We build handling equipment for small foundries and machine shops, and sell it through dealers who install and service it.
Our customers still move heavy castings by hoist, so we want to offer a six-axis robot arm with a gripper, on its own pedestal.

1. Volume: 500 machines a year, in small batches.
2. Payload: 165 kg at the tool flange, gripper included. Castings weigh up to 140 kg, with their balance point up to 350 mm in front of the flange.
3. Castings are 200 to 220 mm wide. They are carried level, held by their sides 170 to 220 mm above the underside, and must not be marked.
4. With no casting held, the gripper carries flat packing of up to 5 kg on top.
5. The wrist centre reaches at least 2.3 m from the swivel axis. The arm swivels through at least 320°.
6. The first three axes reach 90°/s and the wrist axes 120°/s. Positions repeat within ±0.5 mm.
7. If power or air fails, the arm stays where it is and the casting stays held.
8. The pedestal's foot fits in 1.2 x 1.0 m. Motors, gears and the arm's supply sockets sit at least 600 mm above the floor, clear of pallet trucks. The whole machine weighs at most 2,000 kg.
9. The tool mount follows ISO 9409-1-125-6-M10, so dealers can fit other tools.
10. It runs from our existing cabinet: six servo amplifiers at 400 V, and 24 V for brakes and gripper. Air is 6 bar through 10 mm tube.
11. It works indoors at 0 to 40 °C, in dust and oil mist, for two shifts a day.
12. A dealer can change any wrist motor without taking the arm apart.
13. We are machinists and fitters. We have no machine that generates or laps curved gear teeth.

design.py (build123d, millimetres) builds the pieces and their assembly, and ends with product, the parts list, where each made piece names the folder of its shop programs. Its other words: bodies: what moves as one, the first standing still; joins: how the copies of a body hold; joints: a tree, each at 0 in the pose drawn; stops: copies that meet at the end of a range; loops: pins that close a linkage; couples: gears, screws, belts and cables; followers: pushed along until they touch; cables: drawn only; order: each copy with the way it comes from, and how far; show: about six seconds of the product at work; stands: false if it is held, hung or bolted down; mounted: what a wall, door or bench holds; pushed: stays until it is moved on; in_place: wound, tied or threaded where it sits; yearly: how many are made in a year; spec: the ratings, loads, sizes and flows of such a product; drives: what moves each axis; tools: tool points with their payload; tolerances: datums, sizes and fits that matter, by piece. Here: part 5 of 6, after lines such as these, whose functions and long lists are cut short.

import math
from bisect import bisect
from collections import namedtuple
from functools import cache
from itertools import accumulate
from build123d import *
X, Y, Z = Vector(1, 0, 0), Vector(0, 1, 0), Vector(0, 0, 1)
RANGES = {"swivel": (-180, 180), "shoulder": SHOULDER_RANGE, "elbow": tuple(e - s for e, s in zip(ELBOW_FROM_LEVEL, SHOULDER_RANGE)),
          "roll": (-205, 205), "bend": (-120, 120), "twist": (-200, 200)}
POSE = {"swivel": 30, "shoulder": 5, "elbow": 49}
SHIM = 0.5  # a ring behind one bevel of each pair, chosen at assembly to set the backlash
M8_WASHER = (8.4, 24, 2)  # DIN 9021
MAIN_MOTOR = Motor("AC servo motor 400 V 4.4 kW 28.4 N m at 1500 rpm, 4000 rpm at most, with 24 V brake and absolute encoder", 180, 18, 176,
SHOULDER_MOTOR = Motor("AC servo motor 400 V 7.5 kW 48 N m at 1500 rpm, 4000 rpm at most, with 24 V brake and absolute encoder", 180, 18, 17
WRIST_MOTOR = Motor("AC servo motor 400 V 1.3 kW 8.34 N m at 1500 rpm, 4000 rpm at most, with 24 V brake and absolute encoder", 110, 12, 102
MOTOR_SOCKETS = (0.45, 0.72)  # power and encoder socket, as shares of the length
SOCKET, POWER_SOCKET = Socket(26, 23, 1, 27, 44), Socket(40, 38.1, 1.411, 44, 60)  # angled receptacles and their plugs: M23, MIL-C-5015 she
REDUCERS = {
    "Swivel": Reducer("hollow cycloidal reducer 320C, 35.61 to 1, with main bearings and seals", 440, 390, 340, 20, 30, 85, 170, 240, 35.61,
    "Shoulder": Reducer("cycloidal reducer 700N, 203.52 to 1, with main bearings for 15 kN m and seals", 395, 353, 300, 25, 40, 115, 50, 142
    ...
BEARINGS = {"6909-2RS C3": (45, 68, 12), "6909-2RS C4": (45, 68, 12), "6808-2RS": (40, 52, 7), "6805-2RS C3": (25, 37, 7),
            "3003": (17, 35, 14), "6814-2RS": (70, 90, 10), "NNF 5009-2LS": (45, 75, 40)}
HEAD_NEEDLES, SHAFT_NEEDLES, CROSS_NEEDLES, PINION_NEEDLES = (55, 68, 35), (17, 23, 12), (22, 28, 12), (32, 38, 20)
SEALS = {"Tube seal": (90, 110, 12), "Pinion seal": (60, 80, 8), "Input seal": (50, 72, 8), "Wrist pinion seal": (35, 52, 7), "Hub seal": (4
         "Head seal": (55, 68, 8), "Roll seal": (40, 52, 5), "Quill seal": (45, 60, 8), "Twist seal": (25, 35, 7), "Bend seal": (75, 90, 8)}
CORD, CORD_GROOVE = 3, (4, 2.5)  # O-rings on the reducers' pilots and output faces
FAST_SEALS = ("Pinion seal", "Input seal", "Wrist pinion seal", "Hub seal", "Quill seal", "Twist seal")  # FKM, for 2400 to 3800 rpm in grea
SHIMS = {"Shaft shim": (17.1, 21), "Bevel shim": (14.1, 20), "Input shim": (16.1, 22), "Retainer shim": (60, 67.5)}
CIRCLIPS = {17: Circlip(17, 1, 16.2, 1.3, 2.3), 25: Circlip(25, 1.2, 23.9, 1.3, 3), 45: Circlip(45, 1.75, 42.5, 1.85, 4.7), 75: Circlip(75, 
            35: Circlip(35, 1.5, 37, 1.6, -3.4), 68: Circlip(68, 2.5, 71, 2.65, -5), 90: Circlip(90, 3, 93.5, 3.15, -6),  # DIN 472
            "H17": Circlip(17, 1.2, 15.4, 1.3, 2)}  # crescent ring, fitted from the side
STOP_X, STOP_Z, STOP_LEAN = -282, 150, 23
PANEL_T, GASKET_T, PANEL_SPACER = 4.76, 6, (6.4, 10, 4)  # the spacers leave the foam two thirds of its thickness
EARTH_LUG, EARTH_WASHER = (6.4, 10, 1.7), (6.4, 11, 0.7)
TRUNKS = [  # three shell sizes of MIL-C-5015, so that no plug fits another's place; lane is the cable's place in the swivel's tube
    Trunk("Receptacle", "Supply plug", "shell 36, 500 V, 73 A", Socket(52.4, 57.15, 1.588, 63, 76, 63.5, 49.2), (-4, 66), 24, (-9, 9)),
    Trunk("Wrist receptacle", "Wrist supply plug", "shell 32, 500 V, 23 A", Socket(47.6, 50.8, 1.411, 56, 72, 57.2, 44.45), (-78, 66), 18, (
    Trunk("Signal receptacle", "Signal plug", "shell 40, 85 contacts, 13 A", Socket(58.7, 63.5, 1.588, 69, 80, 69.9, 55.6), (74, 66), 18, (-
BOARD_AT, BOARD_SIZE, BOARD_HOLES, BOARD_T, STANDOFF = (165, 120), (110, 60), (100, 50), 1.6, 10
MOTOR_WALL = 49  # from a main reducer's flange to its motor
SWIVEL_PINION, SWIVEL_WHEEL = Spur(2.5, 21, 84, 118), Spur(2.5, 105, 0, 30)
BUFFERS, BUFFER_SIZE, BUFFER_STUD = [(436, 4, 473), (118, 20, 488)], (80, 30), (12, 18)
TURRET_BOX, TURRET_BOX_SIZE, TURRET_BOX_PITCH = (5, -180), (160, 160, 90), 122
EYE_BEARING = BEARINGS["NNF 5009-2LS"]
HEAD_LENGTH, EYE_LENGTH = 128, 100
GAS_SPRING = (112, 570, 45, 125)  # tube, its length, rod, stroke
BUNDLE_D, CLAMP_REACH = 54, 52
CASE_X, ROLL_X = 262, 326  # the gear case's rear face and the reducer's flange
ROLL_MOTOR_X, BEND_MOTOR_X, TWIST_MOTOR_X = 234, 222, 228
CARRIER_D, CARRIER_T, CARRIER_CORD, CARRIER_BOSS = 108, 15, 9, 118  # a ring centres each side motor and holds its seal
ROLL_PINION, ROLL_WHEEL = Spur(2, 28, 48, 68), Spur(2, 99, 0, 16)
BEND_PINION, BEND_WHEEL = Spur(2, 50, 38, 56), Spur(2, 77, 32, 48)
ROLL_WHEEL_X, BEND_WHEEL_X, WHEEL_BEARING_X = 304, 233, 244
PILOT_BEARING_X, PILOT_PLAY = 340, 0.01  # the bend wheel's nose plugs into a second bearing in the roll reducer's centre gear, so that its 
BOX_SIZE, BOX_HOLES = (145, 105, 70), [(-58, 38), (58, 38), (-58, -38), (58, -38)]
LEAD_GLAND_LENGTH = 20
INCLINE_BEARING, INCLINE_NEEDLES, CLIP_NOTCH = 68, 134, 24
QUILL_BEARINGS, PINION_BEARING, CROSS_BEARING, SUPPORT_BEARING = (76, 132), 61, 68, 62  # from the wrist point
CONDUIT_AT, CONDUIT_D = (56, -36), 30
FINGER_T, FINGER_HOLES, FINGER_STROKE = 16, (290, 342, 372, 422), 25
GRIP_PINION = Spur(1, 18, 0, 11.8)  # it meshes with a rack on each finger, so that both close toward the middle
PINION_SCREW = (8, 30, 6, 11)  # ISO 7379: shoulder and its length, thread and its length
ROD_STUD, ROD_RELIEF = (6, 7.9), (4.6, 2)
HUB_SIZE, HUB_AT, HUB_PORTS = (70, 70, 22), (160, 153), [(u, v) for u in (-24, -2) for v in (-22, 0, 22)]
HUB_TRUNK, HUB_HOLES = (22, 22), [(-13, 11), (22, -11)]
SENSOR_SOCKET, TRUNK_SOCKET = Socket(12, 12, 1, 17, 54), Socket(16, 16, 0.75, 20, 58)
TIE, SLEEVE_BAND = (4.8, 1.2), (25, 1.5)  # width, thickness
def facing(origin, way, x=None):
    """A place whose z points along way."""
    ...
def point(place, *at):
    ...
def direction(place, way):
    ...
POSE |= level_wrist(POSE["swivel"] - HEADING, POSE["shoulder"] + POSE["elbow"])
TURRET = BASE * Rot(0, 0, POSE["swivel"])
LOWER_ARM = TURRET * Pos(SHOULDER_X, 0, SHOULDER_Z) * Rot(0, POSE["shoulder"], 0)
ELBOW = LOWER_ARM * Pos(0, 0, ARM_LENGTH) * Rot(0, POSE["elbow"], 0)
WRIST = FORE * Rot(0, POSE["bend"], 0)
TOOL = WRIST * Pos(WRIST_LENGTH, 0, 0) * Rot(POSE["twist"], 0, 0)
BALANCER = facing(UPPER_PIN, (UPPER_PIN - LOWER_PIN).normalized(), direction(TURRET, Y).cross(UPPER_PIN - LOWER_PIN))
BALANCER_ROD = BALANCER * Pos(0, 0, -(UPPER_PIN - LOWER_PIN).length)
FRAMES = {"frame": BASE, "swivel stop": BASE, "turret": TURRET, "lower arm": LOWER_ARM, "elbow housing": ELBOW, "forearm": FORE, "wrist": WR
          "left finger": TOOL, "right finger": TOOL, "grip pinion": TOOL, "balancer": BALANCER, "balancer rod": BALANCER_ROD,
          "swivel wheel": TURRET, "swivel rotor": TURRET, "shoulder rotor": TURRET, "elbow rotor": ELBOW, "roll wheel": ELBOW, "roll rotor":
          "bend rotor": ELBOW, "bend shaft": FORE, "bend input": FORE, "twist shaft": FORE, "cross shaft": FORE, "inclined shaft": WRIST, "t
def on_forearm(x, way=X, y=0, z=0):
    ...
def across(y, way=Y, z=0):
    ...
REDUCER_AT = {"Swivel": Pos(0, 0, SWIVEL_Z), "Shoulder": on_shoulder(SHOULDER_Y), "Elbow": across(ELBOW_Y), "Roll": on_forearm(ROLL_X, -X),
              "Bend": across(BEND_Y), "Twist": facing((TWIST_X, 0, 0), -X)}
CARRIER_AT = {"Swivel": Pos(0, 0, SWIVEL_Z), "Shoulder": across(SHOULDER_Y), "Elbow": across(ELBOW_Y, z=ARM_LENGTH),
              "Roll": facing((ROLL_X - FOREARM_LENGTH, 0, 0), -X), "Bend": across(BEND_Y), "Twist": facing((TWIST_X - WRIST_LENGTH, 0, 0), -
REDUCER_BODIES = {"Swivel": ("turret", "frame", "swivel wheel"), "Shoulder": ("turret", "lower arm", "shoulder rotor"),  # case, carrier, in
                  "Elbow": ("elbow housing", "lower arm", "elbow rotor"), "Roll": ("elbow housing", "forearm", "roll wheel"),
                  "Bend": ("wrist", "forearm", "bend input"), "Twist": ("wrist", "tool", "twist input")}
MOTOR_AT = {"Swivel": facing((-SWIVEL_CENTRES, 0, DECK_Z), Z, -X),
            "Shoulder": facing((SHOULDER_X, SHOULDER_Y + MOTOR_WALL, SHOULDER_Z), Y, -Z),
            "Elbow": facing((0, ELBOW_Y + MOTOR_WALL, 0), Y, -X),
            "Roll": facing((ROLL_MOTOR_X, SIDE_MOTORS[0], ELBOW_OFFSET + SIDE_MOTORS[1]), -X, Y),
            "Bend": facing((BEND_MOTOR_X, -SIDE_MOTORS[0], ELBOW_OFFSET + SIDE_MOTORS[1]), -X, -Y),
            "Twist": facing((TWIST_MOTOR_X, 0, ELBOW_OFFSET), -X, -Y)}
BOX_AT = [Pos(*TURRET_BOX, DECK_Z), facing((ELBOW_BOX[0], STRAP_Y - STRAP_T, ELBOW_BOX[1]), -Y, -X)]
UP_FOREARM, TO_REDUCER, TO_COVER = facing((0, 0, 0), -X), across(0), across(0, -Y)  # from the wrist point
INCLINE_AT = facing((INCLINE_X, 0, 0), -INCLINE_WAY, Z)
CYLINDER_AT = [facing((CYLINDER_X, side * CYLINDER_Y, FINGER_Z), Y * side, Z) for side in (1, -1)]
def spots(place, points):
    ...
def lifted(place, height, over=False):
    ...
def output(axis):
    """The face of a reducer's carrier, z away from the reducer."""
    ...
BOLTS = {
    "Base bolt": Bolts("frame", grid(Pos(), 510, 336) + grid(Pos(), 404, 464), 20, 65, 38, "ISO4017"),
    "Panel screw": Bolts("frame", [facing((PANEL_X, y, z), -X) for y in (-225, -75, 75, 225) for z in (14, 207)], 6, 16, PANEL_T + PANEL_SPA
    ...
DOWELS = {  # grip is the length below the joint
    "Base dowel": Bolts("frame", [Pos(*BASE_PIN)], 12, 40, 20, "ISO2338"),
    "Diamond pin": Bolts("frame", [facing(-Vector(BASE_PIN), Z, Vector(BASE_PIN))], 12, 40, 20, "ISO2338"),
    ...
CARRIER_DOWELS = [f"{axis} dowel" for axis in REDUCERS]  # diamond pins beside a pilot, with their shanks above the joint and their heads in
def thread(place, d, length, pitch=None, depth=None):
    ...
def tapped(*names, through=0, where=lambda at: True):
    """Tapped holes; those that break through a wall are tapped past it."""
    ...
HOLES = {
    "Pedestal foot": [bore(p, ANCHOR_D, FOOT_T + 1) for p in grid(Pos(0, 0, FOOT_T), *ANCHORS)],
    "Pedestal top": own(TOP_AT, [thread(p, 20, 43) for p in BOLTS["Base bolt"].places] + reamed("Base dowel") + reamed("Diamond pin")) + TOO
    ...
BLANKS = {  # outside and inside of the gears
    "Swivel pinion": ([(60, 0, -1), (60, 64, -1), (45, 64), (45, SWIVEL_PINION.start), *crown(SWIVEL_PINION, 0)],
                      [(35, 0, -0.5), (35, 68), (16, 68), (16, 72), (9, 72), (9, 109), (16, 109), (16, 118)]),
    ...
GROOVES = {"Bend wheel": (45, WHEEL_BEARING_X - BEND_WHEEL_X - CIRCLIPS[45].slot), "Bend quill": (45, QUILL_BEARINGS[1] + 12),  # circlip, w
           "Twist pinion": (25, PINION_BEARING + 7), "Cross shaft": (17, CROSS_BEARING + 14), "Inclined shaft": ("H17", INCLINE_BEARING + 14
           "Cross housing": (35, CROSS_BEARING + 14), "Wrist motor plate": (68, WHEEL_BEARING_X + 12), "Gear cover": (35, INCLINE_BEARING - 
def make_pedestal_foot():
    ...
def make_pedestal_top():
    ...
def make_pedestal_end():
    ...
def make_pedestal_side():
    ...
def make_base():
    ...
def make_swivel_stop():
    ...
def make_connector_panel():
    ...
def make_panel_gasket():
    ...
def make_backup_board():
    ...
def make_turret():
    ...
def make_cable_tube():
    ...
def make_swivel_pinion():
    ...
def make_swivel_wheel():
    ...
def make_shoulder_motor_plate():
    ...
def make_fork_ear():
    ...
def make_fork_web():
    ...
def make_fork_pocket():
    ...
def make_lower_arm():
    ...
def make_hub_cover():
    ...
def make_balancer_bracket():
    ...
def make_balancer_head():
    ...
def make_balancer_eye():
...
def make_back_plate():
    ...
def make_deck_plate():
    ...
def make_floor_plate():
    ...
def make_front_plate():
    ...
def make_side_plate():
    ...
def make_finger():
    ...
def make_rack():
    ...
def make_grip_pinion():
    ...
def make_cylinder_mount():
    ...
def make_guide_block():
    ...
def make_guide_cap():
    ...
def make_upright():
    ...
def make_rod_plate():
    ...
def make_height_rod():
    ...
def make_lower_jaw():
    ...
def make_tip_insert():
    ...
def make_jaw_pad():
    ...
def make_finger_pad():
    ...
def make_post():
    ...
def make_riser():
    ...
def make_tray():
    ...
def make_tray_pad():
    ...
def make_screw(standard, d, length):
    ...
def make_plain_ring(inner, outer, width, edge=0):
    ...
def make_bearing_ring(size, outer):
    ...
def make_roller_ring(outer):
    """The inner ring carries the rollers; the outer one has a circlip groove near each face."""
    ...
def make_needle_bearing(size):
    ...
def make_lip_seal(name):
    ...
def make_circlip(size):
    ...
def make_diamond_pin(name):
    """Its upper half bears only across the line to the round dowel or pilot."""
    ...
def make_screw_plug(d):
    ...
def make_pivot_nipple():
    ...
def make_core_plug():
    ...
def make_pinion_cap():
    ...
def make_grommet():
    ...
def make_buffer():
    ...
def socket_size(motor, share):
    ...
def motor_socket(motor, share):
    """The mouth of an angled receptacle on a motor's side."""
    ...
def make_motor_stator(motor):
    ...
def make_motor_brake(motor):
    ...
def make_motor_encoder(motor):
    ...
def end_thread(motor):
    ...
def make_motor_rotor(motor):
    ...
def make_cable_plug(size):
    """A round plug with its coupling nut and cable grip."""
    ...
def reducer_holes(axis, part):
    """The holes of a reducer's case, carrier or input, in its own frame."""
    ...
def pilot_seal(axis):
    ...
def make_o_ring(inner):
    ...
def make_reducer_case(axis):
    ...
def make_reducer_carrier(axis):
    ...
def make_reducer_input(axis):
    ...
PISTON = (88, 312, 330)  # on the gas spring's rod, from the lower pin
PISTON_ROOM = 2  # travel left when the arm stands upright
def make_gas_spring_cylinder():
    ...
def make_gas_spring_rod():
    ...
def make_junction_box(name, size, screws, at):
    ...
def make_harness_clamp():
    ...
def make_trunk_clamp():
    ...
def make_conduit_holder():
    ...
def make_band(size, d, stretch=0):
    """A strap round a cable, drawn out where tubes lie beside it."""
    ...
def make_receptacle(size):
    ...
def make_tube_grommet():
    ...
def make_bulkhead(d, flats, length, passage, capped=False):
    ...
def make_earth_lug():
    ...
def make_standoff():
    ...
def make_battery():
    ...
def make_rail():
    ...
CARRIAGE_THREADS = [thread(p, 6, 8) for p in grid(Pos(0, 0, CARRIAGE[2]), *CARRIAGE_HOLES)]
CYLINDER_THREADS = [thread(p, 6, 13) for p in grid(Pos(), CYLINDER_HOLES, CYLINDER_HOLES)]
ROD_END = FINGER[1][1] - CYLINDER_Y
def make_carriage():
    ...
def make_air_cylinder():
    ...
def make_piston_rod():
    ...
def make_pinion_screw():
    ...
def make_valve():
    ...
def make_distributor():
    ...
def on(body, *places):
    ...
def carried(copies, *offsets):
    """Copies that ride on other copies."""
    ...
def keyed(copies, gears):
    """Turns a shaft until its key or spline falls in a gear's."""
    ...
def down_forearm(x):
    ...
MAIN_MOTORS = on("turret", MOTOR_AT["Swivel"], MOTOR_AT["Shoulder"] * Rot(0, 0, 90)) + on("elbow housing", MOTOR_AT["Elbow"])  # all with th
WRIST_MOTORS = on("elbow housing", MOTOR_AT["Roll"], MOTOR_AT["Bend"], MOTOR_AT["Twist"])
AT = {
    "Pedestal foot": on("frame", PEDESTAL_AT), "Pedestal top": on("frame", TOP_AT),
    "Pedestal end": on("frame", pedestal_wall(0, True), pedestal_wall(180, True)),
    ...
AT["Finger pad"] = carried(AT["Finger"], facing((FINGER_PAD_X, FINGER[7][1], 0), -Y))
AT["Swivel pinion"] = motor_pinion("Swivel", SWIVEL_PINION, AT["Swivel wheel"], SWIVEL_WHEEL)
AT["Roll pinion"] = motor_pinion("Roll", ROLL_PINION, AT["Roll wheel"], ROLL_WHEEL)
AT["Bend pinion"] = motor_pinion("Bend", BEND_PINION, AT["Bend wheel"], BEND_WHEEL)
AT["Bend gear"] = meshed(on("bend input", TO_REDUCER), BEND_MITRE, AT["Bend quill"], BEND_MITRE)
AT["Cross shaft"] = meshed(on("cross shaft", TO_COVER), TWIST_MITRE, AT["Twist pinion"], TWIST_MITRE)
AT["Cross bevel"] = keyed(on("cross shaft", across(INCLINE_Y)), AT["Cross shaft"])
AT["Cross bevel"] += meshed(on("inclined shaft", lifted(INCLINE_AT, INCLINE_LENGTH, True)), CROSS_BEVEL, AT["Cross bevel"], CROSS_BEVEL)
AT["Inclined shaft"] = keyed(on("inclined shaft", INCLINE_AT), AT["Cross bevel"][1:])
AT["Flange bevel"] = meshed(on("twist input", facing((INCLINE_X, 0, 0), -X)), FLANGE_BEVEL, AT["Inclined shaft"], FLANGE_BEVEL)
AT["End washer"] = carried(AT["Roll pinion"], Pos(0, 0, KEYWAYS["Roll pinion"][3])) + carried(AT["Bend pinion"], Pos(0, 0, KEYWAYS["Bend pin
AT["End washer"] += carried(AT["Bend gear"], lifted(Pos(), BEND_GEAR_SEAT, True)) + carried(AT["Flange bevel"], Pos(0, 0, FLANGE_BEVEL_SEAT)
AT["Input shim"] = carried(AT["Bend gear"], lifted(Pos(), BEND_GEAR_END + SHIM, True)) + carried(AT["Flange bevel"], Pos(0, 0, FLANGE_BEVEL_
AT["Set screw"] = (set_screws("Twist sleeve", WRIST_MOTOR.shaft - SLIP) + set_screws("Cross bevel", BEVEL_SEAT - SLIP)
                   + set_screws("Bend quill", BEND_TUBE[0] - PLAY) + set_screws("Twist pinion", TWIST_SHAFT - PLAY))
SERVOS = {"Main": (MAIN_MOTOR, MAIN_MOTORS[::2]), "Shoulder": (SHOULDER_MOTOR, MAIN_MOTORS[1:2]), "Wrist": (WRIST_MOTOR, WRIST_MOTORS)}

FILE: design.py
for size, (_, motors) in SERVOS.items():
    AT |= {f"{size} motor {part}": motors for part in ("stator", "brake", "encoder")}
AT["Main motor rotor"] = keyed(on("swivel rotor", MOTOR_AT["Swivel"]), AT["Swivel pinion"]) + on("elbow rotor", lifted(REDUCER_AT["Elbow"], MOTOR_WALL))
AT["Shoulder motor rotor"] = on("shoulder rotor", lifted(REDUCER_AT["Shoulder"], MOTOR_WALL))
AT["Wrist motor rotor"] = [copy for axis in ("Roll", "Bend") for copy in keyed(on(f"{axis.lower()} rotor", MOTOR_AT[axis]), AT[f"{axis} pinion"])]
AT["Wrist motor rotor"] += on("twist shaft", lifted(down_forearm(TWIST_MOTOR_X), 0, True))
MOTOR_PLUGS = []  # power and encoder plug of each axis in turn
for motor, stator in zip((MAIN_MOTOR, SHOULDER_MOTOR, MAIN_MOTOR, *[WRIST_MOTOR] * 3), MAIN_MOTORS + WRIST_MOTORS):
    for share in MOTOR_SOCKETS:
        name = "Motor plug" if socket_size(motor, share) is SOCKET else "Power plug"
        AT[name] = AT.get(name, []) + carried([stator], motor_socket(motor, share))
        MOTOR_PLUGS.append((name, len(AT[name]), socket_size(motor, share).length))
for axis, (case_body, carrier_body, input_body) in REDUCER_BODIES.items():
    AT |= {f"{axis} reducer case": on(case_body, REDUCER_AT[axis]), f"{axis} reducer carrier": on(carrier_body, CARRIER_AT[axis]),
           f"{axis} reducer input": on(input_body, REDUCER_AT[axis]), f"{axis} case O-ring": on(case_body, REDUCER_AT[axis] * pilot_seal(axis)),
           f"{axis} face O-ring": on(carrier_body, lifted(output(axis), CORD / 2 - CORD_GROOVE[1]))}
O_RINGS = {f"{axis} {where} O-ring": inner for axis, unit in REDUCERS.items() for where, inner in (("case", unit.pilot - 2 * CORD_GROOVE[1]), ("face", unit.seal))}
O_RINGS["Carrier O-ring"] = CARRIER_D - 2 * CORD_GROOVE[1]
AT["Bend reducer input"] = keyed(AT["Bend reducer input"], AT["Bend gear"])
AT["Twist reducer input"] = keyed(AT["Twist reducer input"], AT["Flange bevel"])
RING_BEARINGS = {  # size, and for each its outer ring's place and its inner ring's body
    "Quill bearing": ("6909-2RS C3", on("forearm", *[lifted(UP_FOREARM, z) for z in QUILL_BEARINGS]), ["bend shaft"] * 2),
    "Wheel bearing": ("6909-2RS C4", on("elbow housing", on_forearm(WHEEL_BEARING_X)), ["bend shaft"]),
    "Pilot bearing": ("6808-2RS", on("roll wheel", on_forearm(PILOT_BEARING_X)), ["bend shaft"]),
    "Pinion bearing": ("6805-2RS C3", on("bend shaft", lifted(UP_FOREARM, PINION_BEARING)), ["twist shaft"]),
    "Shaft bearing": ("3003", on("forearm", lifted(TO_COVER, CROSS_BEARING)) + on("wrist", lifted(INCLINE_AT, INCLINE_BEARING)), ["cross shaft", "inclined shaft"]),
    "Eye bearing": ("NNF 5009-2LS", on("balancer rod", across(-EYE_BEARING[2] / 2)), ["turret"]),
    "Support bearing": ("6814-2RS", on("wrist", lifted(TO_COVER, SUPPORT_BEARING)), ["forearm"])}
for name, (_, outers, inner_bodies) in RING_BEARINGS.items():
    AT |= {f"{name} outer": outers, f"{name} inner": [(body, place) for body, (_, place) in zip(inner_bodies, outers)]}
CLIPPED = {"Circlip 75-1": "Eye bearing outer-1", "Circlip 75-2": "Eye bearing outer-1"}
for name, (size, start) in GROOVES.items():
    seat = {"Wrist motor plate": on_forearm(start), "Gear cover": lifted(INCLINE_AT, INCLINE_BEARING, True), "Wrist body": lifted(TO_COVER, start),
            "Bend wheel": lifted(Pos(), WHEEL_BEARING_X - BEND_WHEEL_X, True)}.get(name, Pos(0, 0, start))
    AT[f"Circlip {size}"] = AT.get(f"Circlip {size}", []) + carried(AT[name], seat)
    CLIPPED[f"Circlip {size}-{len(AT[f'Circlip {size}'])}"] = f"{name}-1"
AT["Circlip H17"] = on("inclined shaft", lifted(INCLINE_AT, GROOVES["Inclined shaft"][1]))  # its back toward the notch
AT |= {name: on(b.body, *[lifted(p, b.grip) for p in b.places]) for name, b in BOLTS.items()}
AT |= {name: on(b.body, *[lifted(p, -b.grip) for p in b.places]) for name, b in DOWELS.items()}
AT |= {name: carried(AT[name], lifted(Pos(), DOWELS[name].length, True)) for name in CARRIER_DOWELS}


def placed(name, piece):
    return [place * piece for _, place in AT[name]]


def fasteners(name):
    size = (BOLTS | DOWELS)[name]
    return placed(name, make_screw(size.standard, size.d, size.length))


if __name__ == "__main__":
    assembly = Compound(children=[
        *placed("Pedestal foot", make_pedestal_foot()),  # Pedestal foot
        *placed("Pedestal top", make_pedestal_top()),  # Pedestal top
        *placed("Pedestal end", make_pedestal_end()),  # Pedestal end
        *placed("Pedestal side", make_pedestal_side()),  # Pedestal side
        *placed("Base", make_base()),  # Base
        *placed("Base washer", make_plain_ring(21, 37, 3)),  # Base washer
        *placed("Swivel stop", make_swivel_stop()),  # Swivel stop
        *placed("Diamond pin", make_diamond_pin("Diamond pin")),  # Diamond pin

        *placed("Connector panel", make_connector_panel()),  # Connector panel
        *placed("Panel gasket", make_panel_gasket()),  # Panel gasket
        *placed("Panel spacer", make_plain_ring(*PANEL_SPACER)),  # Panel spacer
        *placed("Earth lug", make_earth_lug()),  # Earth lug
        *placed("Earth washer", make_plain_ring(*EARTH_WASHER)),  # Earth washer
        *placed("Receptacle", make_receptacle(TRUNKS[0].size)),  # Receptacle
        *placed("Supply plug", make_cable_plug(TRUNKS[0].size)),  # Supply plug
        *placed("Wrist receptacle", make_receptacle(TRUNKS[1].size)),  # Wrist receptacle
        *placed("Wrist supply plug", make_cable_plug(TRUNKS[1].size)),  # Wrist supply plug
        *placed("Signal receptacle", make_receptacle(TRUNKS[2].size)),  # Signal receptacle
        *placed("Signal plug", make_cable_plug(TRUNKS[2].size)),  # Signal plug
        *placed("Drain fitting", make_bulkhead(12, 17, 22, 8)),  # Drain fitting
        *placed("Drain port", make_bulkhead(20, 24, 26, 9, capped=True)),  # Drain port
        *placed("Tube grommet", make_tube_grommet()),  # Tube grommet
        *placed("Air inlet", make_bulkhead(20, 24, 26, 9)),  # Air inlet
        *placed("Standoff", make_standoff()),  # Standoff
        *placed("Backup board", make_backup_board()),  # Backup board
        *placed("Battery", make_battery()),  # Battery
        *placed("Tube seal", make_lip_seal("Tube seal")),  # Tube seal
        *placed("Turret", make_turret()),  # Turret
        *placed("Cable tube", make_cable_tube()),  # Cable tube
        *placed("Pinion seal", make_lip_seal("Pinion seal")),  # Pinion seal
        *placed("Input seal", make_lip_seal("Input seal")),  # Input seal
        *placed("Swivel wheel", make_swivel_wheel()),  # Swivel wheel
        *placed("Shoulder motor plate", make_shoulder_motor_plate()),  # Shoulder motor plate
        *placed("Buffer", make_buffer()),  # Buffer
        *placed("Fork ear", make_fork_ear()),  # Fork ear
        *placed("Fork web", make_fork_web()),  # Fork web
        *placed("Fork pocket", make_fork_pocket()),  # Fork pocket
        *placed("Junction box", make_junction_box("Junction box", TURRET_BOX_SIZE, "Turret box screw", BOX_AT[0])),  # Junction box
        *placed("Elbow box", make_junction_box("Elbow box", BOX_SIZE, "Elbow box screw", BOX_AT[1])),  # Elbow box
        *placed("Lower arm", make_lower_arm()),  # Lower arm
        *placed("Hub cover", make_hub_cover()),  # Hub cover
        *placed("Core plug", make_core_plug()),  # Core plug
        *placed("Balancer bracket", make_balancer_bracket()),  # Balancer bracket
        *placed("Lower pin", make_lower_pin()),  # Lower pin
        *placed("Keeper", make_keeper()),  # Keeper
        *placed("Upper pin", make_upper_pin()),  # Upper pin
        *placed("Harness strap", make_harness_strap()),  # Harness strap
        *placed("Harness clamp", make_harness_clamp()),  # Harness clamp
        *placed("Trunk clamp", make_trunk_clamp()),  # Trunk clamp
        *placed("Balancer head", make_balancer_head()),  # Balancer head
        *placed("Gas spring cylinder", make_gas_spring_cylinder()),  # Gas spring cylinder
        *placed("Balancer eye", make_balancer_eye()),  # Balancer eye
        *placed("Gas spring rod", make_gas_spring_rod()),  # Gas spring rod
        *placed("Head bearing", make_needle_bearing(HEAD_NEEDLES)),  # Head bearing
        *placed("Head seal", make_lip_seal("Head seal")),  # Head seal
        *placed("Head cover", make_head_cover()),  # Head cover
        *placed("Thrust ring", make_thrust_ring()),  # Thrust ring
        *placed("Pivot nipple", make_pivot_nipple()),  # Pivot nipple
        *placed("Eye bearing outer", make_roller_ring(outer=True)),  # Eye bearing outer
        *placed("Eye bearing inner", make_roller_ring(outer=False)),  # Eye bearing inner
        *placed("Elbow housing", make_elbow_housing()),  # Elbow housing
        *placed("Elbow cover", make_elbow_cover()),  # Elbow cover
        *placed("Wrist motor plate", make_wrist_motor_plate()),  # Wrist motor plate
        *placed("Roll ring", make_roll_ring()),  # Roll ring
        *placed("Roll wheel", make_roll_wheel()),  # Roll wheel
        *placed("Box strap", make_box_strap()),  # Box strap
        *placed("Conduit holder", make_conduit_holder()),  # Conduit holder
        *placed("Cable tie", make_band(TIE, CONDUIT_D, 9)),  # Cable tie
        *placed("Sleeve band", make_band(SLEEVE_BAND, BUNDLE_D)),  # Sleeve band
        *placed("Power gland", make_bulkhead(32, 36, LEAD_GLAND_LENGTH, 12)),  # Power gland
        *placed("Encoder gland", make_bulkhead(32, 36, LEAD_GLAND_LENGTH, 7)),  # Encoder gland
        *placed("Wrist pinion seal", make_lip_seal("Wrist pinion seal")),  # Wrist pinion seal
        *placed("Seal carrier", make_seal_carrier()),  # Seal carrier
        *placed("Carrier O-ring", make_o_ring(O_RINGS["Carrier O-ring"])),  # Carrier O-ring
        *placed("Hub seal", make_lip_seal("Hub seal")),  # Hub seal
        *placed("Roll seal", make_lip_seal("Roll seal")),  # Roll seal
        *placed("Centre tube", make_centre_tube()),  # Centre tube
        *placed("Half ring", make_half_ring()),  # Half ring
        *placed("Guide loop", make_guide_loop()),  # Guide loop
        *placed("Guide loop washer", make_plain_ring(*M8_WASHER)),  # Guide loop washer
        *placed("Forearm", make_forearm()),  # Forearm
        *placed("Forearm cover", make_forearm_cover()),  # Forearm cover
        *placed("Bend wheel", make_bend_wheel()),  # Bend wheel
        *placed("Bend tube", make_bend_tube()),  # Bend tube
        *placed("Bend quill", make_bend_quill()),  # Bend quill
        *placed("Quill spacer", make_quill_spacer()),  # Quill spacer
        *placed("Pinion spacer", make_pinion_spacer()),  # Pinion spacer
        *placed("Twist sleeve", make_twist_sleeve()),  # Twist sleeve
        *placed("Twist shaft", make_twist_shaft()),  # Twist shaft
        *placed("Steady bush", make_steady_bush()),  # Steady bush
        *placed("Twist pinion", make_twist_pinion()),  # Twist pinion
        *placed("Wrist base", make_wrist_base()),  # Wrist base
        *placed("Retainer", make_retainer()),  # Retainer
        *placed("Cross housing", make_cross_housing()),  # Cross housing
        *placed("Wrist body", make_wrist_body()),  # Wrist body
        *placed("Gear cover", make_gear_cover()),  # Gear cover
        *placed("Reducer cover", make_reducer_cover()),  # Reducer cover
        *placed("Window plug", make_screw_plug(20)),  # Window plug
        *placed("Shaft needle bearing", make_needle_bearing(SHAFT_NEEDLES)),  # Shaft needle bearing
        *placed("Cross needle bearing", make_needle_bearing(CROSS_NEEDLES)),  # Cross needle bearing
        *placed("Pinion needle bearing", make_needle_bearing(PINION_NEEDLES)),  # Pinion needle bearing
        *placed("Bend seal", make_lip_seal("Bend seal")),  # Bend seal
        *placed("Quill seal", make_lip_seal("Quill seal")),  # Quill seal
        *placed("Twist seal", make_lip_seal("Twist seal")),  # Twist seal
        *placed("Pinion cap", make_pinion_cap()),  # Pinion cap
        *placed("Shaft shim", make_plain_ring(*SHIMS["Shaft shim"], SHIM)),  # Shaft shim
        *placed("Bevel shim", make_plain_ring(*SHIMS["Bevel shim"], SHIM)),  # Bevel shim
        *placed("Input shim", make_plain_ring(*SHIMS["Input shim"], SHIM)),  # Input shim
        *placed("Retainer shim", make_plain_ring(*SHIMS["Retainer shim"], SHIM)),  # Retainer shim
        *placed("Tool flange", make_tool_flange()),  # Tool flange
        *placed("Grease plug", make_screw_plug(10)),  # Grease plug
        *placed("Side plate", make_side_plate()),  # Side plate
        *placed("Grommet", make_grommet()),  # Grommet
        *placed("Conduit gland", make_bulkhead(25, 40, 46, 20)),  # Conduit gland
        *placed("Rail", make_rail()),  # Rail
        *placed("Carriage", make_carriage()),  # Carriage
        *placed("Finger", make_finger()),  # Finger
        *placed("Piston rod", make_piston_rod()),  # Piston rod
        *placed("Air cylinder", make_air_cylinder()),  # Air cylinder
        *placed("Cylinder mount", make_cylinder_mount()),  # Cylinder mount
        *placed("Valve", make_valve()),  # Valve
        *placed("Height rod", make_height_rod()),  # Height rod
        *placed("Rod plate", make_rod_plate()),  # Rod plate
        *placed("Tip insert", make_tip_insert()),  # Tip insert
        *placed("Tray", make_tray()),  # Tray
        *placed("Tray pad", make_tray_pad()),  # Tray pad
        *placed("Jaw pad", make_jaw_pad()),  # Jaw pad
        *placed("Finger pad", make_finger_pad()),  # Finger pad
        *placed("Distributor", make_distributor()),  # Distributor
        *placed("Sensor plug", make_cable_plug(SENSOR_SOCKET)),  # Sensor plug
        *placed("Trunk plug", make_cable_plug(TRUNK_SOCKET)),  # Trunk plug
        *placed("Rack", make_rack()),  # Rack
        *placed("Grip pinion", make_grip_pinion()),  # Grip pinion
        *placed("Grip pinion screw", make_pinion_screw()),  # Grip pinion screw
        *placed("Back plate", make_back_plate()),  # Back plate
        *placed("Deck plate", make_deck_plate()),  # Deck plate
        *placed("Floor plate", make_floor_plate()),  # Floor plate
        *placed("Front plate", make_front_plate()),  # Front plate
        *placed("Guide block", make_guide_block()),  # Guide block
        *placed("Guide cap", make_guide_cap()),  # Guide cap
        *placed("Upright", make_upright()),  # Upright
        *placed("Lower jaw", make_lower_jaw()),  # Lower jaw
        *placed("Post", make_post()),  # Post
        *placed("Riser", make_riser()),  # Riser
        *placed("Swivel pinion", make_swivel_pinion()),  # Swivel pinion
        *placed("Roll pinion", make_roll_pinion()),  # Roll pinion
        *placed("Bend pinion", make_bend_pinion()),  # Bend pinion
        *placed("Bend gear", make_bend_gear()),  # Bend gear
        *placed("Cross shaft", make_cross_shaft()),  # Cross shaft
        *placed("Cross bevel", make_cross_bevel()),  # Cross bevel
        *placed("Inclined shaft", make_inclined_shaft()),  # Inclined shaft
        *placed("Flange bevel", make_flange_bevel()),  # Flange bevel
        *placed("End washer", make_end_washer()),  # End washer
        *placed("Set screw", make_screw("ISO4026", 5, 6)),  # Set screw
        *placed("Main motor stator", make_motor_stator(MAIN_MOTOR)),  # Main motor stator
        *placed("Main motor brake", make_motor_brake(MAIN_MOTOR)),  # Main motor brake
        *placed("Main motor encoder", make_motor_encoder(MAIN_MOTOR)),  # Main motor encoder
        *placed("Shoulder motor stator", make_motor_stator(SHOULDER_MOTOR)),  # Shoulder motor stator
        *placed("Shoulder motor brake", make_motor_brake(SHOULDER_MOTOR)),  # Shoulder motor brake
        *placed("Shoulder motor encoder", make_motor_encoder(SHOULDER_MOTOR)),  # Shoulder motor encoder
        *placed("Shoulder motor rotor", make_motor_rotor(SHOULDER_MOTOR)),  # Shoulder motor rotor
        *placed("Wrist motor stator", make_motor_stator(WRIST_MOTOR)),  # Wrist motor stator
        *placed("Wrist motor brake", make_motor_brake(WRIST_MOTOR)),  # Wrist motor brake
        *placed("Wrist motor encoder", make_motor_encoder(WRIST_MOTOR)),  # Wrist motor encoder
        *placed("Main motor rotor", make_motor_rotor(MAIN_MOTOR)),  # Main motor rotor
        *placed("Wrist motor rotor", make_motor_rotor(WRIST_MOTOR)),  # Wrist motor rotor
        *placed("Motor plug", make_cable_plug(SOCKET)),  # Motor plug
        *placed("Power plug", make_cable_plug(POWER_SOCKET)),  # Power plug
        *placed("Swivel reducer case", make_reducer_case("Swivel")),  # Swivel reducer case
        *placed("Swivel reducer carrier", make_reducer_carrier("Swivel")),  # Swivel reducer carrier
        *placed("Swivel reducer input", make_reducer_input("Swivel")),  # Swivel reducer input
        *placed("Swivel case O-ring", make_o_ring(O_RINGS["Swivel case O-ring"])),  # Swivel case O-ring
        *placed("Swivel face O-ring", make_o_ring(O_RINGS["Swivel face O-ring"])),  # Swivel face O-ring
        *placed("Shoulder reducer case", make_reducer_case("Shoulder")),  # Shoulder reducer case
        *placed("Shoulder reducer carrier", make_reducer_carrier("Shoulder")),  # Shoulder reducer carrier
        *placed("Shoulder reducer input", make_reducer_input("Shoulder")),  # Shoulder reducer input
        *placed("Shoulder case O-ring", make_o_ring(O_RINGS["Shoulder case O-ring"])),  # Shoulder case O-ring
        *placed("Shoulder face O-ring", make_o_ring(O_RINGS["Shoulder face O-ring"])),  # Shoulder face O-ring
        *placed("Elbow reducer case", make_reducer_case("Elbow")),  # Elbow reducer case
        *placed("Elbow reducer carrier", make_reducer_carrier("Elbow")),  # Elbow reducer carrier
        *placed("Elbow reducer input", make_reducer_input("Elbow")),  # Elbow reducer input
        *placed("Elbow case O-ring", make_o_ring(O_RINGS["Elbow case O-ring"])),  # Elbow case O-ring
        *placed("Elbow face O-ring", make_o_ring(O_RINGS["Elbow face O-ring"])),  # Elbow face O-ring
        *placed("Roll reducer case", make_reducer_case("Roll")),  # Roll reducer case
        *placed("Roll reducer carrier", make_reducer_carrier("Roll")),  # Roll reducer carrier
        *placed("Roll reducer input", make_reducer_input("Roll")),  # Roll reducer input
        *placed("Roll case O-ring", make_o_ring(O_RINGS["Roll case O-ring"])),  # Roll case O-ring
        *placed("Roll face O-ring", make_o_ring(O_RINGS["Roll face O-ring"])),  # Roll face O-ring
        *placed("Bend reducer case", make_reducer_case("Bend")),  # Bend reducer case
        *placed("Bend reducer carrier", make_reducer_carrier("Bend")),  # Bend reducer carrier
        *placed("Bend reducer input", make_reducer_input("Bend")),  # Bend reducer input
        *placed("Bend case O-ring", make_o_ring(O_RINGS["Bend case O-ring"])),  # Bend case O-ring
        *placed("Bend face O-ring", make_o_ring(O_RINGS["Bend face O-ring"])),  # Bend face O-ring
        *placed("Twist reducer case", make_reducer_case("Twist")),  # Twist reducer case
        *placed("Twist reducer carrier", make_reducer_carrier("Twist")),  # Twist reducer carrier
        *placed("Twist reducer input", make_reducer_input("Twist")),  # Twist reducer input
        *placed("Twist case O-ring", make_o_ring(O_RINGS["Twist case O-ring"])),  # Twist case O-ring
        *placed("Twist face O-ring", make_o_ring(O_RINGS["Twist face O-ring"])),  # Twist face O-ring
        *placed("Quill bearing outer", make_bearing_ring("6909-2RS C3", outer=True)),  # Quill bearing outer
        *placed("Quill bearing inner", make_bearing_ring("6909-2RS C3", outer=False)),  # Quill bearing inner
        *placed("Wheel bearing outer", make_bearing_ring("6909-2RS C4", outer=True)),  # Wheel bearing outer
        *placed("Wheel bearing inner", make_bearing_ring("6909-2RS C4", outer=False)),  # Wheel bearing inner
        *placed("Pilot bearing outer", make_bearing_ring("6808-2RS", outer=True)),  # Pilot bearing outer
        *placed("Pilot bearing inner", make_bearing_ring("6808-2RS", outer=False)),  # Pilot bearing inner
        *placed("Pinion bearing outer", make_bearing_ring("6805-2RS C3", outer=True)),  # Pinion bearing outer
        *placed("Pinion bearing inner", make_bearing_ring("6805-2RS C3", outer=False)),  # Pinion bearing inner
        *placed("Shaft bearing outer", make_bearing_ring("3003", outer=True)),  # Shaft bearing outer
        *placed("Shaft bearing inner", make_bearing_ring("3003", outer=False)),  # Shaft bearing inner
        *placed("Support bearing outer", make_bearing_ring("6814-2RS", outer=True)),  # Support bearing outer
        *placed("Support bearing inner", make_bearing_ring("6814-2RS", outer=False)),  # Support bearing inner
        *placed("Circlip 45", make_circlip(45)),  # Circlip 45
        *placed("Circlip 25", make_circlip(25)),  # Circlip 25
        *placed("Circlip 17", make_circlip(17)),  # Circlip 17
        *placed("Circlip 35", make_circlip(35)),  # Circlip 35
        *placed("Circlip 68", make_circlip(68)),  # Circlip 68
        *placed("Circlip 75", make_circlip(75)),  # Circlip 75
        *placed("Circlip 90", make_circlip(90)),  # Circlip 90
        *placed("Circlip H17", make_circlip("H17")),  # Circlip H17
        *fasteners("Base bolt"),  # Base bolt
        *fasteners("Panel screw"),  # Panel screw
        *fasteners("Earth screw"),  # Earth screw
        *fasteners("Receptacle screw"),  # Receptacle screw
        *fasteners("Trunk clamp screw"),  # Trunk clamp screw
        *fasteners("Board screw"),  # Board screw
        *fasteners("Battery screw"),  # Battery screw
        *fasteners("Swivel carrier screw"),  # Swivel carrier screw
        *fasteners("Swivel case screw"),  # Swivel case screw
        *fasteners("Swivel wheel screw"),  # Swivel wheel screw
        *fasteners("Swivel motor screw"),  # Swivel motor screw
        *fasteners("Swivel pinion screw"),  # Swivel pinion screw
        *fasteners("Shoulder case screw"),  # Shoulder case screw
        *fasteners("Shoulder carrier screw"),  # Shoulder carrier screw
        *fasteners("Shoulder motor screw"),  # Shoulder motor screw
        *fasteners("Shoulder input screw"),  # Shoulder input screw
        *fasteners("Hub cover screw"),  # Hub cover screw
        *fasteners("Fork ear screw"),  # Fork ear screw
        *fasteners("Fork web bolt"),  # Fork web bolt
        *fasteners("Turret box screw"),  # Turret box screw
        *fasteners("Bracket screw"),  # Bracket screw
        *fasteners("Keeper screw"),  # Keeper screw
        *fasteners("Harness strap screw"),  # Harness strap screw
        *fasteners("Upper pin screw"),  # Upper pin screw
        *fasteners("Head cover screw"),  # Head cover screw
        *fasteners("Arm clamp screw"),  # Arm clamp screw
        *fasteners("Balancer head screw"),  # Balancer head screw
        *fasteners("Elbow case screw"),  # Elbow case screw
        *fasteners("Elbow carrier screw"),  # Elbow carrier screw
        *fasteners("Elbow motor screw"),  # Elbow motor screw
        *fasteners("Elbow input screw"),  # Elbow input screw
        *fasteners("Elbow cover screw"),  # Elbow cover screw
        *fasteners("Roll case screw"),  # Roll case screw
        *fasteners("Roll carrier screw"),  # Roll carrier screw
        *fasteners("Roll wheel screw"),  # Roll wheel screw
        *fasteners("Motor plate screw"),  # Motor plate screw
        *fasteners("Roll motor screw"),  # Roll motor screw
        *fasteners("Plate corner screw"),  # Plate corner screw
        *fasteners("Bend motor screw"),  # Bend motor screw
        *fasteners("Twist motor screw"),  # Twist motor screw
        *fasteners("Roll pinion screw"),  # Roll pinion screw
        *fasteners("Bend pinion screw"),  # Bend pinion screw
        *fasteners("Box strap screw"),  # Box strap screw
        *fasteners("Elbow box screw"),  # Elbow box screw
        *fasteners("Holder screw"),  # Holder screw
        *fasteners("Forearm cover screw"),  # Forearm cover screw
        *fasteners("Guide loop screw"),  # Guide loop screw
        *fasteners("Wrist screw"),  # Wrist screw
        *fasteners("Retainer screw"),  # Retainer screw
        *fasteners("Cross housing screw"),  # Cross housing screw
        *fasteners("Bend carrier screw"),  # Bend carrier screw
        *fasteners("Bend bevel screw"),  # Bend bevel screw
        *fasteners("Twist bevel screw"),  # Twist bevel screw
        *fasteners("Bend case screw"),  # Bend case screw
        *fasteners("Reducer cover screw"),  # Reducer cover screw
        *fasteners("Gear cover screw"),  # Gear cover screw
        *fasteners("Twist case screw"),  # Twist case screw
        *fasteners("Twist carrier screw"),  # Twist carrier screw
        *fasteners("Gripper screw"),  # Gripper screw
        *fasteners("Back plate screw"),  # Back plate screw
        *fasteners("Front plate screw"),  # Front plate screw
        *fasteners("Side plate screw"),  # Side plate screw
        *fasteners("Side edge screw"),  # Side edge screw
        *fasteners("Rail screw"),  # Rail screw
        *fasteners("Mount screw"),  # Mount screw
        *fasteners("Cylinder screw"),  # Cylinder screw
        *fasteners("Left finger screw"),  # Left finger screw
        *fasteners("Right finger screw"),  # Right finger screw
        *fasteners("Left rod screw"),  # Left rod screw
        *fasteners("Right rod screw"),  # Right rod screw
        *fasteners("Left rack screw"),  # Left rack screw
        *fasteners("Right rack screw"),  # Right rack screw
        *fasteners("Guide screw"),  # Guide screw
        *fasteners("Guide cap screw"),  # Guide cap screw
        *fasteners("Upright screw"),  # Upright screw
        *fasteners("Rod plate screw"),  # Rod plate screw
        *fasteners("Jaw screw"),  # Jaw screw
        *fasteners("Insert screw"),  # Insert screw
        *fasteners("Post screw"),  # Post screw
        *fasteners("Riser screw"),  # Riser screw
        *fasteners("Tray screw"),  # Tray screw
        *fasteners("Distributor screw"),  # Distributor screw
        *fasteners("Valve screw"),  # Valve screw
        *fasteners("Base dowel"),  # Base dowel
        *fasteners("Stop pin"),  # Stop pin
        *fasteners("Bracket dowel"),  # Bracket dowel
        *fasteners("Steady pin"),  # Steady pin
        *placed("Swivel dowel", make_diamond_pin("Swivel dowel")),  # Swivel dowel
        *placed("Shoulder dowel", make_diamond_pin("Shoulder dowel")),  # Shoulder dowel
        *placed("Elbow dowel", make_diamond_pin("Elbow dowel")),  # Elbow dowel
        *fasteners("Motor plate dowel"),  # Motor plate dowel
        *placed("Motor plate diamond pin", make_diamond_pin("Motor plate diamond pin")),  # Motor plate diamond pin
        *placed("Roll dowel", make_diamond_pin("Roll dowel")),  # Roll dowel
        *fasteners("Wrist dowel"),  # Wrist dowel
        *placed("Bend dowel", make_diamond_pin("Bend dowel")),  # Bend dowel
        *placed("Twist dowel", make_diamond_pin("Twist dowel")),  # Twist dowel
        *fasteners("Gear cover dowel"),  # Gear cover dowel
        *placed("Gear cover diamond pin", make_diamond_pin("Gear cover diamond pin")),  # Gear cover diamond pin
        *fasteners("Gripper dowel"),  # Gripper dowel
        *placed("Gripper diamond pin", make_diamond_pin("Gripper diamond pin")),  # Gripper diamond pin
        *fasteners("Back plate dowel"),  # Back plate dowel
        *placed("Back plate diamond pin", make_diamond_pin("Back plate diamond pin")),  # Back plate diamond pin
        *fasteners("Front plate dowel"),  # Front plate dowel
        *placed("Front plate diamond pin", make_diamond_pin("Front plate diamond pin")),  # Front plate diamond pin
    ])


# ---- Product

BLUE, YELLOW = "#0b3fb0 paint", "#d9a021 paint"
IRON, CAST_ALUMINIUM, ALUMINIUM, MILD, GEAR_STEEL, C45 = "ductile iron", "aluminium A356", "aluminium 6061-T6", "mild steel S235", "case-hardening steel 16MnCr5", "steel C45"
MADE = [
    (IRON, BLUE, ["Base", "Turret", "Shoulder motor plate", "Lower arm", "Balancer bracket", "Balancer head", "Balancer eye", "Elbow housing", "Wrist base", "Wrist body"]),
    (CAST_ALUMINIUM, BLUE, ["Wrist motor plate", "Forearm", "Gear cover", "Reducer cover"]),
    (MILD, BLUE, ["Pedestal foot", "Pedestal top", "Pedestal end", "Pedestal side", "Connector panel", "Hub cover", "Head cover", "Roll ring"]),
    ("phosphor bronze", "bronze", ["Thrust ring"]),
    (MILD, YELLOW, ["Fork ear", "Fork web", "Fork pocket"]),
    (MILD, "black paint", ["Keeper", "Harness strap", "Box strap", "Guide loop"]),
    ("structural steel S355", "blackened steel", ["Cable tube", "Bend tube", "Quill spacer"]),
    ("structural steel S355", BLUE, ["Half ring"]),
    (GEAR_STEEL, "ground steel", [*BLANKS, "Upper pin", "Lower pin"]),
    (C45, "blackened steel", ["Twist shaft", "Twist sleeve", "End washer", "Retainer", "Cross housing", "Centre tube", "Rack", "Lower jaw"]),
    (C45, "nickel steel", ["Tool flange", "Upright", "Height rod"]),
    ("stainless steel 304", "stainless steel", ["Tip insert"]),
    ("aluminium 1050-H14", BLUE, ["Elbow cover"]),
    ("aluminium 5052-H32", "#e2dccb paint", ["Forearm cover"]),
    (ALUMINIUM, "aluminium", ["Back plate", "Deck plate", "Floor plate", "Front plate", "Side plate", "Finger", "Cylinder mount", "Guide block", "Guide cap", "Post", "Riser", "Tray"]),
    ("rubber NBR", "black rubber", ["Tray pad"]),
    ("foam", "black rubber", ["Panel gasket"]),
    ("acetal (POM)", "white plastic", ["Steady bush"]),
    ("FR4", "green plastic", ["Backup board"]),
    ("structural steel S355", "blackened steel", ["Swivel stop", "Pinion spacer"]),
    (ALUMINIUM, "aluminium", ["Seal carrier"]),
    (MILD, "nickel steel", ["Rod plate"]),
    ("rubber NBR", "#3a3a3c rubber", ["Jaw pad", "Finger pad"]),
]


def female(holes):
    return [{"male": False, "d": h.d, "pitch": h.pitch, "from": h.at, "to": h.at - h.way * h.thread} for h in holes if h.kind == "tap"]


def male(d, pitch, start, end, place=Pos()):
    return [{"male": True, "d": d, "pitch": pitch, "from": point(place, 0, 0, start), "to": point(place, 0, 0, end)}]


def nut_thread(d, pitch, length=11):
    return female([thread(facing((0, 0, 0), -Z), d, length, pitch)])


def bought(name, material, finish, grams, threads=()):
    return {"bought": name, "material": material, "finish": finish, "grams": grams} | ({"threads": threads} if threads else {})


PIECES = {name: {"folder": name.lower().replace(" ", "_"), "material": material, "finish": finish} for material, finish, names in MADE for name in names}
PIECES["Height rod"]["threads"] = male(ROD_STUD[0], 1, -ROD_RELIEF[1], -ROD_STUD[1])
PIECES["Upright"]["threads"] = female(HOLES["Upright"])
PIECES |= {name: {"bought": f"{b.standard} M{b.d}x{b.length}"} for name, b in BOLTS.items()}
PIECES |= {name: {"bought": f"{b.standard} {b.d}x{b.length}"} for name, b in DOWELS.items()}
PIECES |= {name: {"bought": f"ORING {inner:g}x{CORD}"} for name, inner in O_RINGS.items()}
for name in ("Base bolt", "Forearm cover screw", "Front plate screw", "Side plate screw", "Side edge screw"):
    PIECES[name]["finish"] = "blackened steel"
for name in ("Roll case screw", "Guide cap screw", "Rod plate screw", "Insert screw"):
    PIECES[name]["finish"] = "zinc steel"
PIECES["Roll carrier screw"]["finish"] = BLUE
for size, (motor, _) in SERVOS.items():
    power, signal = [male(*socket_size(motor, share)[1:3], 0, 10, motor_socket(motor, share)) for share in MOTOR_SOCKETS]
    PIECES |= {f"{size} motor stator": bought(motor.name, "steel", "#66686f paint" if motor is WRIST_MOTOR else "#2c2d31 paint", motor.kg * 560, power),
               f"{size} motor rotor": bought(motor.name, "steel", "ground steel", motor.kg * 240, female([end_thread(motor)])),
               f"{size} motor brake": bought(motor.name, "steel", "#2c2d31 paint", motor.kg * 170, signal),
               f"{size} motor encoder": bought(motor.name, "aluminium", "#3b3c40 paint", motor.kg * 30)}
for axis, unit in REDUCERS.items():
    inside = 120 if "hollow" in unit.name else 22  # grams in each kilogram
    for part, share, finish in (("case", 330, BLUE), ("carrier", 670 - inside, "ground steel"), ("input", inside, "ground steel")):
        PIECES[f"{axis} reducer {part}"] = bought(unit.name, "steel", finish, unit.kg * share, female(reducer_holes(axis, part)))
for name, (size, *_) in RING_BEARINGS.items():
    bore_d, outside, width = BEARINGS[size]
    kind = {"3003": "double-row angular ball bearing", "NNF 5009-2LS": "sealed, regreasable double-row roller bearing for 102 kN"}.get(size, "ball bearing")
    for part in ("inner", "outer"):
        PIECES[f"{name} {part}"] = bought(f"{kind} {size}, {bore_d} x {outside} x {width}", "bearing steel", "ground steel", round((outside ** 2 - bore_d ** 2) * width / 470))
for name, (shaft, outside, width) in SEALS.items():
    PIECES[name] = bought(f"rotary shaft seal {shaft} x {outside} x {width}, type A, {'fkm' if name in FAST_SEALS else 'nbr'}", "rubber", "black rubber",
                          round((outside ** 2 - shaft ** 2) * width / 800))
for size, clip in CIRCLIPS.items():
    kind = "crescent circlip H" if size == "H17" else "shaft circlip DIN 471" if clip.band > 0 else "bore circlip DIN 472"
    PIECES[f"Circlip {size}"] = bought(f"{kind} {clip.seat} x {clip.thick}, groove {clip.groove} x {clip.slot}", "spring steel", "blackened spring steel",
                                       round(clip.seat ** 2 / 280, 1)) | {"flexible": True}
for name, (inner, outer) in SHIMS.items():
    PIECES[name] = bought(f"shim ring {inner:.0f} x {outer} x {SHIM}, steel", "steel", "steel", round((outer ** 2 - inner ** 2) * SHIM / 162, 1))
GAS_SPRING_NAME = "nitrogen gas spring 45/112, stroke 125, 20 kN extended and 26 kN compressed, with filling valve"
RAIL_NAME = "profile rail and two carriages 25, long, 286 long, 32.7 kN"
CYLINDER_NAME = "compact air cylinder 40 x 25, inside thread M8, rod 6 longer, with push-in fittings and magnetic sensors"
PIECES |= {
    "Base washer": {"bought": "ISO7089 M20"}, "Set screw": {"bought": "ISO4026 M5x6"},
    "Guide loop washer": bought("large washer 8.4 x 24 x 2, DIN 9021", "steel", "blackened steel", 6.2),
    **{trunk.receptacle: bought(f"keyed panel receptacle MIL-C-5015 {trunk.rating}", "aluminium", "dark grey paint", round(3 * trunk.size.body), male(*trunk.size[1:3], 4, 19))
       for trunk in TRUNKS},
    **{trunk.plug: bought(f"keyed cable plug MIL-C-5015 {trunk.rating}", "aluminium", "dark grey paint", round(5 * trunk.size.body), nut_thread(*trunk.size[1:3])) for trunk in TRUNKS},
    "Power plug": bought("keyed cable plug MIL-C-5015 shell 24, 7 contacts, 500 V, 46 A steady and 73 A peak", "aluminium", "dark grey paint", 130, nut_thread(*POWER_SOCKET[1:3])),
    "Drain fitting": bought("push-in fitting M12x1.5 for 10 mm tube", "brass", "chrome", 25, male(12, 1.5, 0, -9)),
    "Drain port": bought("bulkhead fitting M20x1.5 for 10 mm tube, with screw cap", "brass", "chrome", 85, male(20, 1.5, 0, -9)),
    "Tube grommet": bought("split cable entry grommet for a 78 mm bore, four cables, with strain relief, nbr", "rubber", "black rubber", 160),
    "Motor plug": bought("keyed cable plug M23, 630 V, 30 A", "brass", "dark grey paint", 85, nut_thread(23, 1)),
    "Sensor plug": bought("keyed cable plug M12 A, 4 pins, 250 V, 4 A", "brass", "chrome", 35, nut_thread(12, 1)),
    "Trunk plug": bought("keyed cable plug M16, 12 pins, 60 V, 3 A", "brass", "chrome", 45, nut_thread(*TRUNK_SOCKET[1:3])),
    "Grip pinion screw": bought("shoulder screw 8 x 30, M6, ISO 7379, 12.9", "alloy steel 12.9", "blackened steel", 19, male(PINION_SCREW[2], 1, -2.6, -PINION_SCREW[3])),
    "Air inlet": bought("bulkhead air fitting M20x1.5 for 10 mm tube", "brass", "chrome", 80, male(20, 1.5, 0, -9)),
    "Conduit gland": bought("conduit fitting M25x1.5 for 30 mm corrugated conduit", "PA6", "black plastic", 45, male(25, 1.5, 0, -9)),
    "Power gland": bought("split cable gland M32x1.5 for a plugged cable of 12 mm", "PA6", "black plastic", 28, male(32, 1.5, 0, -9)),
    "Encoder gland": bought("split cable gland M32x1.5 for a plugged cable of 7 mm", "PA6", "black plastic", 30, male(32, 1.5, 0, -9)),
    "Earth lug": bought("bare ring terminal 6 mm2, M6", "copper", "zinc steel", 2.1),
    "Earth washer": bought("serrated lock washer M6, DIN 6798 A, 6.4 x 11 x 0.7", "spring steel", "zinc steel", 0.4),
    "Panel spacer": bought("spacer sleeve 6.4 x 10 x 4", "steel", "zinc steel", 1.5),
    "Diamond pin": bought("diamond dowel pin 12 x 40, shank r6, hardened and ground", "steel", "ground steel", 30),
    **{f"{axis} dowel": bought("diamond dowel pin 10 x 24, shank r6, head 9.9, hardened and ground", "steel", "ground steel", 12) for axis in ("Swivel", "Shoulder", "Elbow", "Twist")},
    "Roll dowel": bought("diamond dowel pin 8 x 20, shank r6, head 7.9, hardened and ground", "steel", "ground steel", 6.5),
    "Bend dowel": bought("diamond dowel pin 10 x 20, shank r6, head 9.9, hardened and ground", "steel", "ground steel", 10.5),
    "Motor plate diamond pin": bought("diamond dowel pin 8 x 20, shank r6, head 7.95, hardened and ground", "steel", "ground steel", 6.5),
    "Gear cover diamond pin": bought("diamond dowel pin 5 x 14, shank r6, head 4.95, hardened and ground", "steel", "ground steel", 1.8),
    "Gripper diamond pin": bought("diamond dowel pin 10 x 14, shank r6, head 9.95, hardened and ground", "steel", "ground steel", 7),
    **{f"{end} plate diamond pin": bought("diamond dowel pin 6 x 16, shank r6, head 5.95, hardened and ground", "steel", "ground steel", 3) for end in ("Back", "Front")},
    "Standoff": bought("hexagon standoff M3x10, male and female", "brass", "brass", 2, male(3, 0.5, 0, -4.5) + female([thread(Pos(0, 0, STANDOFF), 3, 6)])),
    "Battery": bought("encoder battery pack 3.6 V 5.2 Ah, primary cells, with fuse, lead and plug", "ABS", "black plastic", 60),
    "Buffer": bought("polyurethane stop buffer 80 x 30, 92 Shore A, 100 kN, with stud M12", "rubber", BLUE, 330, male(BUFFER_STUD[0], 1.75, 0, -BUFFER_STUD[1])),
    "Junction box": bought("junction box 160 x 160 x 90, IP65, with steel partition, earth terminals, cable glands M20 to M32, air coupling and 45 degree sleeve fitting M63",
                           "aluminium", "#2c2d31 paint", 1900),
    "Elbow box": bought("junction box 145 x 105 x 70, IP65, with terminals, cable glands M20, conduit fittings M32, air couplings and 90 degree sleeve fitting M63",
                        "aluminium", "#2c2d31 paint", 1200),
    "Harness clamp": bought("rubber-lined pipe clamp 54 with boss M8", "steel", "zinc steel", 160, nut_thread(8, 1.25, 16)),
    "Trunk clamp": bought("split pipe clamp 76 with boss M8 and a four-hole rubber insert", "steel", "zinc steel", 300, nut_thread(8, 1.25, 13)),
    "Conduit holder": bought("holder for 30 mm corrugated conduit, with two-hole foot", "PA6", "black plastic", 18),
    "Cable tie": bought("cable tie 4.8 x 200", "PA6", "black plastic", 1) | {"flexible": True},
    "Sleeve band": bought("hook-and-loop cable strap 25 x 200, with buckle", "PA6", "#b4b4b8 plastic", 7) | {"flexible": True},
    "Grommet": bought("push-in cable grommet for a 20 mm hole, nbr", "rubber", "black rubber", 3),
    "Core plug": bought("ribbed blanking plug for a 60 mm hole, nbr", "rubber", "black rubber", 19),
    "Grease plug": bought("taper screw plug DIN906 M10x1, steel, hexagon socket 5", MILD, "zinc steel", 3.9, male(10, 1, 0, -8)),
    "Window plug": bought("screw plug M20x1.5 x 8, hexagon socket 10", MILD, "zinc steel", 18, male(20, 1.5, 0, -8)),

    "Gas spring cylinder": bought(GAS_SPRING_NAME, "steel", BLUE, 26000, female(tapped("Balancer head screw"))),
    "Gas spring rod": bought(GAS_SPRING_NAME, "steel", "chrome", 3600, male(24, 3, EYE_LENGTH, EYE_LENGTH - 30)),
    "Head bearing": bought("needle bearing NK 55/35, 55 x 68 x 35", "bearing steel", "ground steel", 250),
    "Pivot nipple": bought("cone-head lubricating nipple with ball check, DIN 71412 A, M8 x 1", "zinc steel", "zinc steel", 4.4, male(8, 1, 0, -5.5)),
    "Shaft needle bearing": bought("needle bearing HK1712, 17 x 23 x 12", "bearing steel", "ground steel", 12),
    "Cross needle bearing": bought("needle bearing HK2212, 22 x 28 x 12", "bearing steel", "ground steel", 15),
    "Pinion needle bearing": bought("needle bearing K 32x38x20, rollers and cage, 32 x 38 x 20", "bearing steel", "ground steel", 30),
    "Pinion cap": bought("sealing cap DIN 443 22", "steel", "zinc steel", 6),
    "Rail": bought(RAIL_NAME, "steel", "ground steel", 918), "Carriage": bought(RAIL_NAME, "steel", "blackened steel", 690, female(CARRIAGE_THREADS)),
    "Air cylinder": bought(CYLINDER_NAME, "aluminium", "#2c2d31 paint", 391, female(CYLINDER_THREADS)),
    "Piston rod": bought(CYLINDER_NAME, "stainless steel", "stainless steel", 70, female([thread(Pos(0, 0, ROD_END), 8, 16)])),
    "Valve": bought("5/2 air valve with pilot port, non-return inlet, silencers and twin push-in outlets, coil 24 V DC 3 W", "aluminium", "#2c2d31 paint", 130),
    "Distributor": bought("sensor distributor, 6 x M12 and a 12-pin M16 trunk socket, 24 V, with lamps", "PA6", "#e09a1a plastic", 130,
                          [t for p in spots(Pos(0, 0, HUB_SIZE[2]), HUB_PORTS[:-1]) for t in male(12, 1, 0, 10, p)] + male(*TRUNK_SOCKET[1:3], 0, 10, Pos(*HUB_TRUNK, HUB_SIZE[2]))),
}
BODIES = {body: [f"{name}-{k}" for name, copies in AT.items() for k, (owner, _) in enumerate(copies, 1) if owner == body] for body in FRAMES}


def copies(*names):
    """Every copy of a piece, or the one copy that is named."""
    return [copy for name in names for copy in ([f"{name}-{k + 1}" for k in range(len(AT[name]))] if name in AT else [name])]


def place_of(copy):
    name, _, number = copy.rpartition("-")
    return AT[name][int(number) - 1][1]


def hinge(name, base, moves, place, way=Z):
    joint = {"name": name, "type": "hinge", "on": base, "moves": moves, "at": place.position, "axis": direction(place, way)}
    return joint | ({"range": [round(end - POSE[name], 1) for end in RANGES[name]]} if name in RANGES else {})


def spindle(body, base, copy):
    return hinge(body, base, body, place_of(copy))


def slide(name, base, moves, place, way, travel):
    return {"name": name, "type": "slide", "on": base, "moves": moves, "at": place.position, "axis": direction(place, way), "range": travel}


JOINTS = [
    hinge("swivel", "frame", "turret", TURRET * REDUCER_AT["Swivel"]), hinge("shoulder", "turret", "lower arm", LOWER_ARM, Y),
    hinge("elbow", "lower arm", "elbow housing", ELBOW, Y), hinge("roll", "elbow housing", "forearm", ELBOW * on_forearm(ROLL_X)),
    hinge("bend", "forearm", "wrist", WRIST, Y), hinge("twist", "wrist", "tool", TOOL, X),
    slide("left grip", "tool", "left finger", TOOL * CYLINDER_AT[0], -Z, [0, FINGER_STROKE]),
    slide("right grip", "tool", "right finger", TOOL * CYLINDER_AT[1], -Z, [0, FINGER_STROKE]),
    hinge("balancer swing", "lower arm", "balancer", BALANCER, Y) | {"range": [-12, 12]},
    slide("balancer stroke", "balancer", "balancer rod", BALANCER_ROD * Pos(0, 0, PISTON[1]), Z, [-PISTON_ROOM, GAS_SPRING[3] - PISTON_ROOM]),
    spindle("swivel wheel", "turret", "Swivel wheel-1"), spindle("swivel rotor", "turret", "Main motor rotor-1"),
    spindle("shoulder rotor", "turret", "Shoulder motor rotor-1"), spindle("elbow rotor", "elbow housing", "Main motor rotor-2"),
    spindle("roll wheel", "elbow housing", "Roll wheel-1"), spindle("roll rotor", "elbow housing", "Wrist motor rotor-1"),
    spindle("bend rotor", "elbow housing", "Wrist motor rotor-2"),
    spindle("bend shaft", "forearm", "Bend quill-1"), spindle("bend input", "forearm", "Bend gear-1"), spindle("twist shaft", "forearm", "Twist pinion-1"),
    spindle("cross shaft", "forearm", "Cross shaft-1"), spindle("inclined shaft", "wrist", "Inclined shaft-1"), spindle("twist input", "wrist", "Flange bevel-1"),
    spindle("grip pinion", "tool", "Grip pinion-1"), spindle("swivel stop", "frame", "Swivel stop-1") | {"range": [-2 * STOP_LEAN, 0]},
]


def reduces(axis, sense):
    return {"follows": REDUCER_BODIES[axis][2], "drive": axis.lower(), "ratio": sense * REDUCERS[axis].ratio, "unit": True,
            "between": [f"{axis} reducer input-1", f"{axis} reducer {'case' if axis == 'Bend' else 'carrier'}-1"]}


def gears(follows, drive, follower, driver, ratio=1):
    return {"follows": follows, "drive": drive, "ratio": -ratio, "between": [follower, driver]}


SPUR_RATIOS = {"Swivel": SWIVEL_WHEEL.teeth / SWIVEL_PINION.teeth, "Roll": ROLL_WHEEL.teeth / ROLL_PINION.teeth, "Bend": BEND_WHEEL.teeth / BEND_PINION.teeth}
RACK_TRAVEL = math.pi * GRIP_PINION.module * GRIP_PINION.teeth / 360  # for a degree of its pinion
# The wrist's shafts are differentials: motor 5 also turns with roll, and motor 6 with roll and bend. Each couple follows its own axis only
COUPLES = [
    reduces("Swivel", 1), reduces("Shoulder", 1), reduces("Elbow", -1), reduces("Roll", -1), reduces("Bend", -1), reduces("Twist", -1),
    gears("swivel rotor", "swivel wheel", "Swivel pinion-1", "Swivel wheel-1", SPUR_RATIOS["Swivel"]),
    gears("roll rotor", "roll wheel", "Roll pinion-1", "Roll wheel-1", SPUR_RATIOS["Roll"]),
    gears("bend shaft", "bend input", "Bend quill-1", "Bend gear-1"), gears("bend rotor", "bend shaft", "Bend pinion-1", "Bend wheel-1", SPUR_RATIOS["Bend"]),
    gears("inclined shaft", "twist input", "Inclined shaft-1", "Flange bevel-1"), gears("cross shaft", "inclined shaft", "Cross bevel-1", "Cross bevel-2"),
    gears("twist shaft", "cross shaft", "Twist pinion-1", "Cross shaft-1"),
    gears("grip pinion", "left grip", "Grip pinion-1", "Rack-1", 1 / RACK_TRAVEL), gears("right grip", "grip pinion", "Rack-2", "Grip pinion-1", RACK_TRAVEL),
]
